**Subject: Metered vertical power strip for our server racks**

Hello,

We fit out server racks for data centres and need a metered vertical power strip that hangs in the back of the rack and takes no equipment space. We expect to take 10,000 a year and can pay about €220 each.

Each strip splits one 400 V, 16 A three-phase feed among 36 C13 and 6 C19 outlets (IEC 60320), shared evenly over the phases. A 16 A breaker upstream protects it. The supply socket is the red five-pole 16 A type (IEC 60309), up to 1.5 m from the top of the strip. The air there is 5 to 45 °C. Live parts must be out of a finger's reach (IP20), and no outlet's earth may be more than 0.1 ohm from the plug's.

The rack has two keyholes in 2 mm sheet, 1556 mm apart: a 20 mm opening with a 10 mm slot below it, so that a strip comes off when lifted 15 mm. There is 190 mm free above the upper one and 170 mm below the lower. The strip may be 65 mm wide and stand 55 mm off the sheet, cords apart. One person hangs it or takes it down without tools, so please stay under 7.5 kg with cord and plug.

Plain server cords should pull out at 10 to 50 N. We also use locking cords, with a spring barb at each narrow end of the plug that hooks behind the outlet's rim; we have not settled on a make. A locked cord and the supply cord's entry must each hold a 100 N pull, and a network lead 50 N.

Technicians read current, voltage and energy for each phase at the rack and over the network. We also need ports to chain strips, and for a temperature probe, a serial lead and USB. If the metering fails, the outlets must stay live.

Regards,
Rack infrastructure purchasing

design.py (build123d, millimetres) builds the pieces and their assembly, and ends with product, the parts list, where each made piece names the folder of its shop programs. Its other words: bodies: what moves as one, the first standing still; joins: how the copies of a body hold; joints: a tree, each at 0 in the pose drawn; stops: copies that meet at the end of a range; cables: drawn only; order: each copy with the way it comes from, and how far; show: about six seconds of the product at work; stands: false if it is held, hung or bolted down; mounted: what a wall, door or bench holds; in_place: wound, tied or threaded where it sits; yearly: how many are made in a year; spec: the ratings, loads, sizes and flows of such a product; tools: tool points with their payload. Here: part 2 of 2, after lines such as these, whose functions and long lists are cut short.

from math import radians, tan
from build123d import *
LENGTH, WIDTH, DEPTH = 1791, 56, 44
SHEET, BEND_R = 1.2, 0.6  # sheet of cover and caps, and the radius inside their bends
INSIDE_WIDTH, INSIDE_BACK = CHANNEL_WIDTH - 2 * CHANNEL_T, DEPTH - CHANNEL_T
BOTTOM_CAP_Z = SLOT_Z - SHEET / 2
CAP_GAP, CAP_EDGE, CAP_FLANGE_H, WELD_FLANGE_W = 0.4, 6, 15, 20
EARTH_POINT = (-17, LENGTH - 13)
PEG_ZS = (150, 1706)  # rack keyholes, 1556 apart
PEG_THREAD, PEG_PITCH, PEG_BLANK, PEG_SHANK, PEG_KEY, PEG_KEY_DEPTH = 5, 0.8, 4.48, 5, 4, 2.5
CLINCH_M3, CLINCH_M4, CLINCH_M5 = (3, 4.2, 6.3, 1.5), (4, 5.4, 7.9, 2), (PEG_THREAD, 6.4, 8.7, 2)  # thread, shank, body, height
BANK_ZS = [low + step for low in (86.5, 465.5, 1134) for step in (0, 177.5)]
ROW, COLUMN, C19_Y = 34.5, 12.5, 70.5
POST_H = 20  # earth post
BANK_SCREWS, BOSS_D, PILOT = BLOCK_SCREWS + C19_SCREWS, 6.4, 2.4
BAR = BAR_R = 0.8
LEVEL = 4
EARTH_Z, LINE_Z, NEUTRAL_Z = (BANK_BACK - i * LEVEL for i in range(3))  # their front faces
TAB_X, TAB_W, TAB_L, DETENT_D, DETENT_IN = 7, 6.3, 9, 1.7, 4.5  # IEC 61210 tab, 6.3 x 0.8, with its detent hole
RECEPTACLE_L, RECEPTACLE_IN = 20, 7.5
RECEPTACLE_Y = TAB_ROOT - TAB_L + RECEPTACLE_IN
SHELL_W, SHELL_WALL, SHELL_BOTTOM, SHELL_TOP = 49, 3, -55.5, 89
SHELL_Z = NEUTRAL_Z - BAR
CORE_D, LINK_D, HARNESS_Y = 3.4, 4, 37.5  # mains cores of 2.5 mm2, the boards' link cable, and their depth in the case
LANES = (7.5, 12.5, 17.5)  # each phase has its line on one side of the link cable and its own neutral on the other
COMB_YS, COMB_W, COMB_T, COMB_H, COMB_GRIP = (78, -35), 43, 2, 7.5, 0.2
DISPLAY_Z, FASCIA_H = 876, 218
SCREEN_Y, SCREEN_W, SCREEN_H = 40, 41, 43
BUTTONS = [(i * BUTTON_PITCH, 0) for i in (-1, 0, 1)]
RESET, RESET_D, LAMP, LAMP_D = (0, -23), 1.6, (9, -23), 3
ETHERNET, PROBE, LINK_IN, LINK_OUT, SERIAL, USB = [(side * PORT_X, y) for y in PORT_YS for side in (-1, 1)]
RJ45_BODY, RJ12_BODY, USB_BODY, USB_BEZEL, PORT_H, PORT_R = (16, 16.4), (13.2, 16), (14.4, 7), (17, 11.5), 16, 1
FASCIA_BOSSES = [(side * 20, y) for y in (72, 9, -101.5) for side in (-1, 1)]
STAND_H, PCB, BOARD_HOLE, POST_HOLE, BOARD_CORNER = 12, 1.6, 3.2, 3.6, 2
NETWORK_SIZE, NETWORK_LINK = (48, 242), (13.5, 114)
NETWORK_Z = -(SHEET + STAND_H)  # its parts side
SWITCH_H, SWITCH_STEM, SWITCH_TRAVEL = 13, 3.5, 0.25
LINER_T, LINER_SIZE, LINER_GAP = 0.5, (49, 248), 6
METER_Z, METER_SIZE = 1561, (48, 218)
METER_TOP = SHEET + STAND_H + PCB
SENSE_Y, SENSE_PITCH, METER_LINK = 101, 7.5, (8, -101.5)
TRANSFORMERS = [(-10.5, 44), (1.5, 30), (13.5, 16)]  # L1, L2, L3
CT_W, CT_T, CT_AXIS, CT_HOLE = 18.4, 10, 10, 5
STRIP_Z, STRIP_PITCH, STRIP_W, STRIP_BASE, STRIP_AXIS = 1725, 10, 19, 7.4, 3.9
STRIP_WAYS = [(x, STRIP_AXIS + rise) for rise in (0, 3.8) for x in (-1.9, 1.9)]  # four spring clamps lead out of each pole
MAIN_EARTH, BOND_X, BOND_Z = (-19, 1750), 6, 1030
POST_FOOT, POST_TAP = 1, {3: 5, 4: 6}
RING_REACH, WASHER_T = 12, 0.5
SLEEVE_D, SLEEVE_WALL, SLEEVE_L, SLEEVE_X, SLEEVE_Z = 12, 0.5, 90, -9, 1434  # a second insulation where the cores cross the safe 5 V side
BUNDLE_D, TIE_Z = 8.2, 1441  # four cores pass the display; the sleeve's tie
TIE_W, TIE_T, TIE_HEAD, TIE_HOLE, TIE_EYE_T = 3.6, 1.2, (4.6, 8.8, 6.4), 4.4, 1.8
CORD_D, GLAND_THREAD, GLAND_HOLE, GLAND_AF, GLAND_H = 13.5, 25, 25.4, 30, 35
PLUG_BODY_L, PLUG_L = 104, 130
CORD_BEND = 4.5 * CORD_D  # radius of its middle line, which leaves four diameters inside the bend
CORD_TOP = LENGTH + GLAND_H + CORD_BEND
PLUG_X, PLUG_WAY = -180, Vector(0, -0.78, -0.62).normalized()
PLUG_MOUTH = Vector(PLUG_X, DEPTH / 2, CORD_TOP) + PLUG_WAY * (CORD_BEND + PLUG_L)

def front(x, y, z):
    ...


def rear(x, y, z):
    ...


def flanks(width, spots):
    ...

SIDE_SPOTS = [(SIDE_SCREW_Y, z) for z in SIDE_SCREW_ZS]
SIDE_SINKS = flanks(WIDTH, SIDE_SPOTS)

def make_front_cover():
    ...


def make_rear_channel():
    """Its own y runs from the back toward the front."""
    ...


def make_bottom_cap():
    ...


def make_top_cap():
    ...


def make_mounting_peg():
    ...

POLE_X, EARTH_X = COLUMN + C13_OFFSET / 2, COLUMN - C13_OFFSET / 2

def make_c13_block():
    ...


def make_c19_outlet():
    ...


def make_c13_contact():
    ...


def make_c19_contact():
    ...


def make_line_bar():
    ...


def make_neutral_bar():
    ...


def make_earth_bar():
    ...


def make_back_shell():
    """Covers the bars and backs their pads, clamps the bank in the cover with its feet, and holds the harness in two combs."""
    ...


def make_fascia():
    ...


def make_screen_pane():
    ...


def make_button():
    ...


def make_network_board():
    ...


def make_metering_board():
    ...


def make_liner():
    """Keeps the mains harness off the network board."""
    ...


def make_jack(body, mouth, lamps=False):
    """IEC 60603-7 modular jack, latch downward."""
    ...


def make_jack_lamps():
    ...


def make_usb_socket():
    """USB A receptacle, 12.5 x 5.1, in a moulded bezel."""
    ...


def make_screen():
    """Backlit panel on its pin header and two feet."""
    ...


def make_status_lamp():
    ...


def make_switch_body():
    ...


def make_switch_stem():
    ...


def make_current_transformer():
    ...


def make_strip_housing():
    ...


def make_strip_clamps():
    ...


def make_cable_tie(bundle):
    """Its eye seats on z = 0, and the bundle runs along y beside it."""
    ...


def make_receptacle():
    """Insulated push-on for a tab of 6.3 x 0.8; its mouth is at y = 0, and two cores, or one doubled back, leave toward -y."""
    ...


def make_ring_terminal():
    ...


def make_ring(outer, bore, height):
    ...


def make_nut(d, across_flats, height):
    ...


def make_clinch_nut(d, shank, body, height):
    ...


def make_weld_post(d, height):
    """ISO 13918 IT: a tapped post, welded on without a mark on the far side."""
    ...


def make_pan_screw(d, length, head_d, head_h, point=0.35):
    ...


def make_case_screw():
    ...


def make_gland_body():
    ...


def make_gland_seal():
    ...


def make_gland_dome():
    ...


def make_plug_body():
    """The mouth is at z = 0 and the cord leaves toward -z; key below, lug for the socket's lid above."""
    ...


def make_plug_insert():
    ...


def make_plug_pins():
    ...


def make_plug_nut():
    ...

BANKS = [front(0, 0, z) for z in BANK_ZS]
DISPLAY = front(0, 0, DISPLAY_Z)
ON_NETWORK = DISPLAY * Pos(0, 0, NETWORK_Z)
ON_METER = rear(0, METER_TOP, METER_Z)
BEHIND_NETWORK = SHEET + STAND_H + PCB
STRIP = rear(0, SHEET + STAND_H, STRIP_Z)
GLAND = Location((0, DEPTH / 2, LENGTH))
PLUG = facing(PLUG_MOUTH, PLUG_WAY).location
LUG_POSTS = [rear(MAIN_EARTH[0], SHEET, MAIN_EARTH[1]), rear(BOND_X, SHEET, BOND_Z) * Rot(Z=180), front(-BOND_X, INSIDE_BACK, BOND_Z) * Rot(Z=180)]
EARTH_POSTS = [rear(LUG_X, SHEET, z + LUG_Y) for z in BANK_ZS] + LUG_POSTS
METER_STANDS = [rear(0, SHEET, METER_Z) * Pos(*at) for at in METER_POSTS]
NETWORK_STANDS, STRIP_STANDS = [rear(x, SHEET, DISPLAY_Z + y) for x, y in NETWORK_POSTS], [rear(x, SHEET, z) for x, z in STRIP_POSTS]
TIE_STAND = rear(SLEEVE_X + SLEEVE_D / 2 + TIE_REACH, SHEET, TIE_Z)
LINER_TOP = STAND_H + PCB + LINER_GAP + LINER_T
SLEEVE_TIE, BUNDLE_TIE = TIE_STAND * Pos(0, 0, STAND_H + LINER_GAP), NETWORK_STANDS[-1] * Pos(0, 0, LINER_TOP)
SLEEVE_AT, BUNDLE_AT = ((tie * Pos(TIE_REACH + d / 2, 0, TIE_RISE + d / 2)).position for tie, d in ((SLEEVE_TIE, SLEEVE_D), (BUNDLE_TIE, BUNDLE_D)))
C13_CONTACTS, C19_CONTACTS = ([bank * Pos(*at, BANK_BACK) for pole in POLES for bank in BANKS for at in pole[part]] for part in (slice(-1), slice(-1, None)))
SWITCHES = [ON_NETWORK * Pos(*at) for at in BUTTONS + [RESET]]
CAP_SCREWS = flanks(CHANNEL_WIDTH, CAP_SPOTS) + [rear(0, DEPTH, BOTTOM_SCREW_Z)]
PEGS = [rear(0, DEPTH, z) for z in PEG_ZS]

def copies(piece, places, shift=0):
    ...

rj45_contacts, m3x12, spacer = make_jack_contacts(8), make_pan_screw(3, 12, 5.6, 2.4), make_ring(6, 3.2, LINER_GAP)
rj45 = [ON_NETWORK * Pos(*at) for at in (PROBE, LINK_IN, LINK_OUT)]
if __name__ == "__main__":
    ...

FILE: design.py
    assembly = Compound(children=[
        Location() * make_front_cover(),  # Front cover-1
        Location((0, DEPTH, 0), (0, 0, 180)) * make_rear_channel(),  # Rear channel-1
        Location((0, 0, BOTTOM_CAP_Z)) * make_bottom_cap(),  # Bottom cap-1
        Location((0, 0, LENGTH), (0, 180, 0)) * make_top_cap(),  # Top cap-1
        *copies(make_case_screw(), CAP_SCREWS + SIDE_SINKS),  # Case screw

        *copies(make_clinch_nut(*CLINCH_M3), [place * Rot(Y=180) for place in flanks(INSIDE_WIDTH, SIDE_SPOTS)]),  # Case nut
        *copies(make_clinch_nut(*CLINCH_M5), [front(0, INSIDE_BACK, z) for z in PEG_ZS]),  # Clinch nut
        rear(EARTH_POINT[0], SHEET, EARTH_POINT[1]) * make_clinch_nut(*CLINCH_M4),  # Earthing nut-1
        *copies(make_mounting_peg(), PEGS),  # Mounting peg
        *copies(make_c13_block(), BANKS),  # C13 block
        *copies(make_c19_outlet(), BANKS),  # C19 outlet
        *copies(make_earth_bar(), BANKS),  # Earth bar
        *copies(make_line_bar(), BANKS),  # Line bar
        *copies(make_neutral_bar(), BANKS),  # Neutral bar
        *copies(make_c13_contact(), C13_CONTACTS),  # C13 contact
        *copies(make_c19_contact(), C19_CONTACTS),  # C19 contact
        *copies(make_back_shell(), BANKS),  # Back shell
        *copies(make_pan_screw(2.9, 19, 5.5, 2.4, 2.3), [rear(x, SHELL_WALL - SHELL_Z, z + y) for z in BANK_ZS for x, y in BANK_SCREWS]),  # Shell screw
        *copies(make_receptacle(), [bank * Pos(x, RECEPTACLE_Y, z - BAR / 2) for x, z in ((-TAB_X, LINE_Z), (TAB_X, NEUTRAL_Z)) for bank in BANKS]),  # Push-on terminal
        *copies(make_weld_post(4, POST_H), EARTH_POSTS),  # Earth post
        *copies(make_ring_terminal(), LUG_POSTS, POST_H),  # Ring terminal
        *copies(make_ring(8, 4.3, WASHER_T), EARTH_POSTS, POST_H + BAR),  # Toothed washer
        *copies(make_pan_screw(4, 6, 8, 3.1), EARTH_POSTS, POST_H + BAR + WASHER_T),  # Earth screw
        *copies(make_weld_post(3, STAND_H), [*METER_STANDS, *NETWORK_STANDS, *STRIP_STANDS, TIE_STAND]),  # Board post
        DISPLAY * make_fascia(),  # Fascia-1
        DISPLAY * Pos(0, SCREEN_Y) * make_screen_pane(),  # Screen pane-1
        *copies(make_button(), [DISPLAY * Pos(*at) for at in BUTTONS]),  # Button
        ON_NETWORK * Pos(0, 0, -PCB) * make_network_board(),  # Network board-1
        ON_NETWORK * Pos(0, SCREEN_Y) * make_screen(),  # Screen-1
        ON_NETWORK * Pos(*LAMP) * make_status_lamp(),  # Status lamp-1
        *copies(make_switch_body(), SWITCHES),  # Tactile switch
        *copies(make_switch_stem(), SWITCHES),  # Switch stem
        ON_NETWORK * Pos(*ETHERNET) * make_jack(RJ45_BODY, 11.9, lamps=True),  # Ethernet jack-1
        ON_NETWORK * Pos(*ETHERNET) * rj45_contacts,  # Ethernet contacts-1
        ON_NETWORK * Pos(*ETHERNET) * make_jack_lamps(),  # Ethernet lamps-1
        *copies(make_jack(RJ45_BODY, 11.9), rj45),  # RJ45 jack
        *copies(rj45_contacts, rj45),  # RJ45 contacts
        ON_NETWORK * Pos(*SERIAL) * make_jack(RJ12_BODY, 9.9),  # Serial jack-1
        ON_NETWORK * Pos(*USB) * make_usb_socket(),  # USB socket-1
        *copies(make_pan_screw(2.9, 9.5, 5.5, 2.4, 2.3), [rear(x, BEHIND_NETWORK, DISPLAY_Z + y) for x, y in FASCIA_BOSSES]),  # Fascia screw
        *copies(spacer, NETWORK_STANDS, STAND_H + PCB),  # Spacer
        *copies(spacer, [TIE_STAND], STAND_H),  # Spacer
        rear(0, BEHIND_NETWORK + LINER_GAP, DISPLAY_Z) * make_liner(),  # Liner-1
        *copies(m3x12, NETWORK_STANDS[:-1], LINER_TOP),  # Long screw
        ON_METER * Pos(0, 0, -PCB) * make_metering_board(),  # Metering board-1
        *copies(make_current_transformer(), [ON_METER * Pos(*at) for at in TRANSFORMERS]),  # Current transformer
        *copies(make_pan_screw(3, 6, 5.6, 2.4), METER_STANDS, STAND_H + PCB),  # Board screw
        STRIP * make_strip_housing(),  # Terminal strip-1
        STRIP * make_strip_clamps(),  # Terminal clamps-1
        *copies(m3x12, STRIP_STANDS, STAND_H + STRIP_BASE),  # Long screw
        Pos(SLEEVE_AT.X, SLEEVE_AT.Y, SLEEVE_Z) * make_ring(SLEEVE_D, SLEEVE_D - 2 * SLEEVE_WALL, SLEEVE_L),  # Sleeve-1
        SLEEVE_TIE * make_cable_tie(SLEEVE_D),  # Sleeve tie-1
        *copies(m3x12, [SLEEVE_TIE], TIE_EYE_T),  # Long screw
        BUNDLE_TIE * make_cable_tie(BUNDLE_D),  # Harness tie-1
        BUNDLE_TIE * Pos(0, 0, TIE_EYE_T) * make_pan_screw(3, 14, 5.6, 2.4),  # Tie screw-1
        GLAND * make_gland_body(),  # Gland body-1
        GLAND * make_gland_seal(),  # Gland seal-1
        GLAND * make_gland_dome(),  # Gland dome-1
        GLAND * Pos(0, 0, -SHEET - 6) * make_nut(GLAND_THREAD, 32, 6),  # Gland locknut-1
        PLUG * make_plug_body(),  # Plug-1
        PLUG * make_plug_insert(),  # Plug insert-1
        PLUG * make_plug_pins(),  # Plug pins-1
        PLUG * make_plug_nut(),  # Plug nut-1
    ])


# Wiring

UPWARD, DOWNWARD = (0, 0, 1), (0, 0, -1)
CORE_Y, LOOP = SHEET + STAND_H + STRIP_AXIS, 10
SHEATH_END = LENGTH - 14


def wire(d, colour, *points):
    return {"d": d, "finish": colour, "through": [["frame", list(at), list(way)] for at, way in points]}


def downward(*points):
    return [(at, DOWNWARD) for at in points]


def circuit(phase, side, colour):
    """One phase's line (side 1) or neutral (side -1), from the sleeve to its upper bank, and the jumper to the lower."""
    lane, x, y = side * LANES[phase], -side * TAB_X, BAR / 2 - (LINE_Z if side > 0 else NEUTRAL_Z)
    upper, lower = BANK_ZS[::-1][2 * phase:2 * phase + 2]
    tab, comb = RECEPTACLE_Y - RECEPTACLE_L, COMB_YS[0] + 2 * COMB_T

    def feed(z):
        """Down through the bank's combs, and round in a wide turn to the push-on on the other side."""
        turn = (((lane + x) / 2, y + LEVEL, z + tab - LOOP), (x - lane, y - HARNESS_Y, 0))
        return [*downward((lane, HARNESS_Y, z + comb), (lane, HARNESS_Y, z + tab)), turn, ((x, y, z + tab), UPWARD)]

    spot = SLEEVE_AT + Vector(CORE_D * side, 0).rotate(Axis.Z, 60 * (phase - 1) * side)
    run = [(spot.X, spot.Y, SLEEVE_Z + SLEEVE_L + 2), (spot.X, spot.Y, SLEEVE_Z)]
    if phase:  # past the upper banks and the display
        spot = BUNDLE_AT + Vector(side, 2 * phase - 3) * CORE_D / 2
        run += [(lane, HARNESS_Y, BANK_ZS[-1] + comb), (lane, HARNESS_Y, spot.Z + 100), (spot.X, spot.Y, spot.Z + TIE_W), (spot.X, spot.Y, spot.Z - TIE_W)]
        run += [(lane, HARNESS_Y, BANK_ZS[3] + comb)] * (phase - 1)
    return downward(*run) + feed(upper), wire(CORE_D, colour, *downward((x, y, upper + tab)), *feed(lower))

def harness():
    wires = []
    for i, colour in enumerate(("blue plastic", "brown plastic", "black plastic", "grey plastic")):  # N, L1, L2, L3
        x, sense_x = (1.5 - i) * STRIP_PITCH, (1.5 - i) * SENSE_PITCH
        sense, *ways = [(x + across, SHEET + STAND_H + rise) for across, rise in STRIP_WAYS]
        wires.append(wire(CORE_D, colour, *downward((x / 5, DEPTH / 2, SHEATH_END), (x, CORE_Y, STRIP_Z + 16), (x, CORE_Y, STRIP_Z + 6))))
        wires.append(wire(2, colour, *downward((*sense, STRIP_Z - 6), (sense_x, METER_TOP + 4, METER_Z + SENSE_Y + 3))))
        for phase, way in [(i - 1, ways[-1])] if i else enumerate(ways):
            route = [(*way, STRIP_Z - 6), (*way, STRIP_Z - 12)]
            if i:  # over the fuses and through its transformer
                ct_x, ct_y = TRANSFORMERS[phase]
                route += [(x, HARNESS_Y - 4, METER_Z + SENSE_Y), *[(-ct_x, METER_TOP + CT_AXIS, METER_Z + ct_y + step) for step in (CT_T, -CT_T, -3 * CT_T)]]
            else:
                route += [(x + LEVEL * (1, -1, 0)[phase], HARNESS_Y, METER_Z + y) for y in (SENSE_Y, TRANSFORMERS[1][1])]
            onward, jumper = circuit(phase, 1 if i else -1, colour)
            wires += [wire(CORE_D, colour, *downward(*route), *onward), jumper]
    main, near, far = [post * Pos(0, RING_REACH - 1, POST_H + 2) for post in LUG_POSTS]
    x, z = MAIN_EARTH
    slack = [((x + 13, 35, z), DOWNWARD), ((x + 6.5, 36, z - 7), (-1, 0, 0)), ((x, 36, z), UPWARD), ((x, 36, z + 16), UPWARD), ((x, 29.5, z + 23), (0, -1, 0))]
    wires.append(wire(CORE_D, "green plastic", ((-3, DEPTH / 2 + 3, SHEATH_END), DOWNWARD), *slack, (main.position, DOWNWARD)))  # the last core to pull tight
    wires.append(wire(CORE_D, "green plastic", (near.position, DOWNWARD), ((BOND_X, 29, BOND_Z - 35), DOWNWARD), ((0, 29, BOND_Z - 70), (-1, 0, 0)),
                      ((-BOND_X, 29, BOND_Z - 35), UPWARD), (far.position, UPWARD)))  # long enough to lay the channel beside the cover
    x, y, top = NETWORK_LINK[0], -NETWORK_Z - 2.5, DISPLAY_Z + NETWORK_LINK[1]
    link = [(-METER_LINK[0], METER_TOP + 2.5, z) for z in (METER_Z + METER_LINK[1] - 5, SLEEVE_Z)]
    link += [(0, HARNESS_Y, BANK_ZS[-1] + COMB_YS[0] + 2 * COMB_T), (0, HARNESS_Y, top + 68), (x + 1.5, 27, BOND_Z), (x, y, top + 10), (x, y, top + 5)]
    wires.append(wire(LINK_D, "light grey plastic", *downward(*link)))  # the boards' link cable has a sheath rated for mains
    return wires


def quarter_turn(start, way, toward):
    """Points round an even bend of the supply cord, from one way to another that is square to it."""
    axis, pivot = Axis((0, 0, 0), Vector(way).cross(Vector(toward))), Vector(start) + Vector(toward) * CORD_BEND
    return [(pivot - Vector(toward).rotate(axis, angle) * CORD_BEND, Vector(way).rotate(axis, angle)) for angle in range(0, 91, 15)]


CORD = wire(CORD_D, "black rubber", ((0, DEPTH / 2, SHEATH_END), UPWARD), *quarter_turn((0, DEPTH / 2, LENGTH + GLAND_H), UPWARD, (-1, 0, 0)),
            *quarter_turn((PLUG_X + CORD_BEND, DEPTH / 2, CORD_TOP), (-1, 0, 0), PLUG_WAY), (PLUG_MOUTH - PLUG_WAY * PLUG_BODY_L, PLUG_WAY))


def named(piece, last, first=1):
    return [f"{piece}-{i}" for i in range(first, last + 1)]


def made(folder, material, finish, **more):
    return {"folder": folder, "material": material, "finish": finish, **more}


def bought(name, material, finish, grams, *threads):
    return {"bought": name, "material": material, "finish": finish, "grams": grams, "threads": list(threads)}


def thread(male, d, pitch, start, end):
    return {"male": male, "d": d, "pitch": pitch, "from": [0, 0, start], "to": [0, 0, end]}


def put(names, way, travel=50):
    return {"put": names, "from": way, "travel": travel}


FRONT, BACK = (0, -1, 0), (0, 1, 0)
PAINT, PLASTIC, BLACK = "#3c3c3e paint", "#404042 plastic", "black plastic"
GLAND_NAME = "dome-top cable gland M25, black nylon, closed on a cord of 13.5"
PLUG_NAME = "IEC 60309 plug 16 A 400 V 3P+N+E 6h IP44, on 1.83 m of cord 5 x 2.5 mm2"
SWITCH_NAME = "tactile push switch 6 x 6, stem 13 high, 1.6 N, 12 V 50 mA"
STRIP_NAME = "distribution terminal strip, 4 poles at 10 mm, each with a screw clamp in and four spring clamps out, 4 mm2, 450 V 32 A, PA66 V0"
TIE_NAME = "screw-mount cable tie, strap 3.6 x 1.2, eye 4.4, nylon"
ETHERNET_NAME, RJ45_NAME = "RJ45 jack 8P8C with two LEDs, shielded, vertical", "RJ45 jack 8P8C, vertical"
ON_BOARD = ["Screen-1", "Status lamp-1", "Ethernet jack-1", "Serial jack-1", "USB socket-1", *named("RJ45 jack", 3), *named("Tactile switch", 4)]
COVER_POSTS = named("Earth post", 8) + named("Board post", 12)
BAR_KINDS = ("Earth bar", "Line bar", "Neutral bar")
CONTACTS = {bar: [*named("C13 contact", 6 * i, 6 * i - 5), f"C19 contact-{i}"] for i, bar in enumerate((bar for kind in BAR_KINDS for bar in named(kind, 6)), 1)}
MAINS = [name for bar, names in CONTACTS.items() if "Earth" not in bar for name in (bar, *names)]
CHANNEL_NUTS = named("Clinch nut", 2) + named("Case nut", 20)
PLUG_PARTS = ["Plug-1", "Plug insert-1", "Plug pins-1", "Plug nut-1"]
KEYS = dict(zip(("main menu", "scroll", "select", "reset"), BUTTONS + [RESET]))

product = {
    "name": "Metered three-phase vertical rack PDU",
    "yearly": 10000,
    "pieces": {
        "Front cover": made("front_cover", "steel DC01", PAINT),
        "Rear channel": made("rear_channel", "steel DC01", PAINT),
        "Bottom cap": made("bottom_cap", "steel DC01", PAINT),
        "Top cap": made("top_cap", "steel DC01", PAINT),
        "Mounting peg": made("mounting_peg", "cold-heading steel C10C", "black zinc steel", threads=[thread(True, PEG_THREAD, PEG_PITCH, -PEG_PITCH, -PEG_SHANK)]),
        "C13 block": made("c13_block", "PBT-GF30 V0", PLASTIC),
        "C19 outlet": made("c19_outlet", "PBT-GF30 V0", PLASTIC),
        "Back shell": made("back_shell", "PBT-GF30 V0", BLACK),
        "Earth bar": made("earth_bar", "brass C260", "tin"),
        "Line bar": made("line_bar", "brass C260", "tin"),
        "Neutral bar": made("neutral_bar", "brass C260", "tin"),
        "C13 contact": made("c13_contact", "phosphor bronze", "tin", flexible=True),
        "C19 contact": made("c19_contact", "phosphor bronze", "tin", flexible=True),
        "Fascia": made("fascia", "PC-ABS V0", PLASTIC),
        "Screen pane": made("screen_pane", "PC V0", "clear"),
        "Button": made("button", "ABS V0", "#c4c4c8 plastic"),
        "Liner": made("liner", "PC V0", BLACK),
        "Network board": made("network_board", "FR4", "green"),
        "Metering board": made("metering_board", "FR4", "green"),
        "Case screw": bought("undercut countersunk screw M3 x 6, head 5.2, cross recess", "steel", "black zinc steel", 0.4, thread(True, 3, 0.5, -1.1, -6)),
        "Shell screw": {"bought": "TAPPING 2.9x19"},
        "Fascia screw": {"bought": "TAPPING 2.9x9.5"},
        "Earth screw": {"bought": "ISO7045 M4x6"},
        "Board screw": {"bought": "ISO7045 M3x6"},
        "Long screw": {"bought": "ISO7045 M3x12"},
        "Tie screw": {"bought": "ISO7045 M3x14"},
        "Case nut": {"bought": "CLINCH M3"},
        "Earthing nut": {"bought": "CLINCH M4"},
        "Clinch nut": {"bought": "CLINCH M5"},
        "Toothed washer": bought("toothed lock washer DIN 6797 M4", "steel", "zinc steel", 0.15),
        "Spacer": bought("round spacer M3 x 6, bore 3.2, outside 6, nylon", "pa6", "white plastic", 0.1),
        "Earth post": bought("tapped weld post M4 x 20, ISO 13918 IT", "mild steel S235", "copper plated steel", 3.8, thread(False, 4, 0.7, POST_H, POST_H - POST_TAP[4])),
        "Board post": bought("tapped weld post M3 x 12, ISO 13918 IT", "mild steel S235", "copper plated steel", 1.6, thread(False, 3, 0.5, STAND_H, STAND_H - POST_TAP[3])),
        "Ring terminal": bought("crimp ring lug DIN 46234 for M4 and 2.5 mm2, uninsulated", "copper, tinned", "tin", 0.7),
        "Push-on terminal": bought("fully insulated push-on terminal 6.3 x 0.8 with locking pip, 4 to 6 mm2, 24 A", "brass", "yellow plastic", 1.5),
        "Terminal strip": bought(STRIP_NAME, "pa66 V0", "white plastic", 6),
        "Terminal clamps": bought(STRIP_NAME, "brass", "brass", 12),
        "Sleeve": bought("insulating sleeve, bore 11, wall 0.5, 90 long, 600 V 105 C, flame-retardant", "PVC", BLACK, 2.2),
        "Sleeve tie": bought(TIE_NAME, "pa66", "white plastic", 0.6),
        "Harness tie": bought(TIE_NAME, "pa66", "white plastic", 0.5),
        "Current transformer": bought("current transformer 20 A 2000:1, class 0.5, board mount", "PBT", BLACK, 7),
        "Screen": bought("graphic LCD 128 x 128 with LED backlight, SPI, 3.3 V 0.2 W", "glass", "#8fd2e6 plastic", 16),
        "Status lamp": bought("LED 3 mm green on a spacer, 2 V 10 mA", "epoxy", "#e8f0e0 plastic", 0.3),
        "Tactile switch": bought(SWITCH_NAME, "pa6", BLACK, 0.25),
        "Switch stem": bought(SWITCH_NAME, "pom", BLACK, 0.13),
        "Ethernet jack": bought(ETHERNET_NAME, "PBT", "#242424 plastic", 5),
        "Ethernet contacts": bought(ETHERNET_NAME, "phosphor bronze", "gold", 0.2),
        "Ethernet lamps": bought(ETHERNET_NAME, "epoxy", "#e8f0e0 plastic", 0.1),
        "RJ45 jack": bought(RJ45_NAME, "PBT", "#242424 plastic", 3),
        "RJ45 contacts": bought(RJ45_NAME, "phosphor bronze", "gold", 0.2),
        "Serial jack": bought("RJ12 jack 6P6C, vertical", "PBT", "#242424 plastic", 2.5),
        "USB socket": bought("USB A socket with bezel, vertical", "PBT", "#242424 plastic", 2),
        "Gland body": bought(GLAND_NAME, "pa6", BLACK, 9.9, thread(True, GLAND_THREAD, 1.5, 0, -9)),
        "Gland seal": bought(GLAND_NAME, "rubber", "black rubber", 3.2),
        "Gland dome": bought(GLAND_NAME, "pa6", BLACK, 6.2),
        "Gland locknut": bought(GLAND_NAME, "pa6", BLACK, 2.8, thread(False, GLAND_THREAD, 1.5, 0, 6)),
        "Plug": bought(PLUG_NAME, "pa6", "#d0202a plastic", 680),
        "Plug insert": bought(PLUG_NAME, "pa6", BLACK, 2.5),
        "Plug pins": bought(PLUG_NAME, "brass", "nickel", 32),
        "Plug nut": bought(PLUG_NAME, "pa6", "white plastic", 12),
    },
    "bodies": {"frame": ["Front cover-1"], **{key: [f"Switch stem-{i}"] + [f"Button-{i}"] * (key != "reset") for i, key in enumerate(KEYS, 1)}},
    "joins": [*[[name, "Front cover-1", "weld"] for name in ("Top cap-1", *COVER_POSTS)],
              ["Earth post-9", "Rear channel-1", "weld"],
              ["Earthing nut-1", "Front cover-1", "press"], *[[name, "Rear channel-1", "press"] for name in CHANNEL_NUTS],  # clinched: the sheet flows into their undercuts
              ["Screen pane-1", "Fascia-1", "glue"], ["Sleeve tie-1", "Sleeve-1", "tie"],
              *[[name, bar, "solder"] for bar, names in CONTACTS.items() for name in names],
              *[[name, bar, "press"] for name, bar in zip(named("Push-on terminal", 12), named("Line bar", 6) + named("Neutral bar", 6))],  # their rolled springs grip the tabs
              *[[name, "Network board-1", "solder"] for name in ON_BOARD],
              *[[name, "Metering board-1", "solder"] for name in named("Current transformer", 3)],
              *[[button, stem, "press"] for button, stem in zip(named("Button", 3), named("Switch stem", 3))]],
    "joints": [{"name": key, "type": "slide", "on": "frame", "moves": key, "at": [x, 0, DISPLAY_Z + y], "axis": BACK, "range": [0, SWITCH_TRAVEL]} for key, (x, y) in KEYS.items()],
    "stops": [{"joint": key, "at": SWITCH_TRAVEL, "between": [f"Switch stem-{i}", f"Tactile switch-{i}"]} for i, key in enumerate(KEYS, 1)],
    "cables": [CORD, *harness()],
    "order": [
        {"put": ["Front cover-1"]},
        put(["Top cap-1"], UPWARD), put(COVER_POSTS, BACK),
        put(["Earthing nut-1"], BACK),  # nuts are pressed in after coating
        put(named("C19 outlet", 6), FRONT), put(named("C13 block", 6), FRONT),  # a nest holds them until their shells are screwed on
        *[step for bar, names in CONTACTS.items() for step in ({"group": bar, "steps": [{"put": [bar]}, put(names, FRONT)]}, put([f"@{bar}"], BACK))],
        put(named("Back shell", 6), BACK), put(named("Shell screw", 24), BACK),
        put(named("Toothed washer", 6), BACK), put(named("Earth screw", 6), BACK),
        {"group": "face", "steps": [{"put": ["Fascia-1"]}, put(["Screen pane-1"], BACK)]},
        put(["@face"], FRONT),
        {"group": "controller", "steps": [
            {"put": ["Network board-1"]},
            put([*ON_BOARD, "Ethernet contacts-1", "Ethernet lamps-1", *named("RJ45 contacts", 3), *named("Switch stem", 4)], FRONT),
            put(named("Button", 3), FRONT)]},
        put(["@controller"], BACK),
        put(named("Fascia screw", 6) + named("Spacer", 5), BACK),
        put(["Liner-1"], BACK),
        {"group": "meter", "steps": [{"put": ["Metering board-1"]}, put(named("Current transformer", 3), BACK)]},
        put(["@meter"], BACK),
        put(["Terminal strip-1", "Terminal clamps-1"], BACK),
        put(named("Board screw", 5) + named("Long screw", 5), BACK),
        put(["Sleeve-1"], BACK), {"put": ["Sleeve tie-1", "Harness tie-1"], "in_place": "tied"},
        put(["Long screw-6", "Tie screw-1"], BACK),
        {"put": named("Push-on terminal", 12), "path": [[0, 0, -RECEPTACLE_IN - 1], [0, 30, 0]]},
        put(["Gland body-1", "Gland seal-1"], UPWARD), {"put": ["Gland locknut-1"], "path": [[0, 0, -CAP_FLANGE_H], [0, 50, 0]]},
        put(named("Ring terminal", 2), BACK), put(named("Toothed washer", 8, 7), BACK), put(named("Earth screw", 8, 7), BACK),
        put(["Gland dome-1"], UPWARD),  # the cord is wired and clamped while the case is open
        put(PLUG_PARTS, tuple(PLUG_WAY)),  # it comes on its cord
        {"group": "back", "steps": [
            {"put": ["Rear channel-1"]},
            put(["Earth post-9"], FRONT),
            put(CHANNEL_NUTS[:2], FRONT), put(CHANNEL_NUTS[2:12], (1, 0, 0), 10), put(CHANNEL_NUTS[12:], (-1, 0, 0), 10),
            put(["Ring terminal-3"], FRONT), put(["Toothed washer-9"], FRONT), put(["Earth screw-9"], FRONT),
            put(["Bottom cap-1"], DOWNWARD),
            put(["Case screw-1"], (-1, 0, 0)), put(["Case screw-4"], (1, 0, 0)), put(["Case screw-7", *named("Mounting peg", 2)], BACK)]},
        put(["@back"], BACK, 60),
        put(named("Case screw", 3, 2) + named("Case screw", 17, 8), (-1, 0, 0)), put(named("Case screw", 6, 5) + named("Case screw", 27, 18), (1, 0, 0)),
    ],
    "show": [{"light": True, "seconds": 1.5},
             *[{"move": {key: stroke}, "seconds": 0.6} for key in ("main menu", "scroll", "select") for stroke in (SWITCH_TRAVEL, 0)],
             {"light": True, "seconds": 1}],
    "stands": False,
    "mounted": [*named("Mounting peg", 2), "Plug-1"],  # the pegs only hang in the rack's keyholes, and the plug is held by its supply socket
    "spec": {
        "volts": 400, "watts": 3, "ip": 20, "grams": 6380,  # the watts are its own use; 11 kW pass through it
        "mates": [["C13 block-1", "C13"], ["C19 outlet-1", "C19"], ["Plug-1", "IEC 60309 16"], ["Ethernet jack-1", "RJ45 jack"], ["RJ45 jack-1", "RJ45 jack"]],
        "swap": {"pull": FRONT, "grip": "Front cover-1", "tools": False},  # it is first lifted 15 off its keyholes
        "amps": {"Line bar-1": 16, "Neutral bar-1": 16},
        "live": {name: 230 for name in MAINS + ["Terminal clamps-1", "Metering board-1"]},  # to earth; 400 between phases
        "loads": [{"on": "C19 outlet-3", "newtons": 100, "way": FRONT, "at": [0, 0, BANK_ZS[2] + C19_Y]},
                  {"on": "C13 block-3", "newtons": 100, "way": FRONT, "at": [POLE_X, 0, BANK_ZS[2] + ROW]},
                  {"on": "Gland body-1", "newtons": 100, "way": UPWARD, "at": [0, DEPTH / 2, LENGTH]},
                  {"on": "Ethernet jack-1", "newtons": 50, "way": FRONT, "at": [ETHERNET[0], 0, DISPLAY_Z + ETHERNET[1]]}],  # pulls on locked server cords, the supply cord and the network lead
    },
}
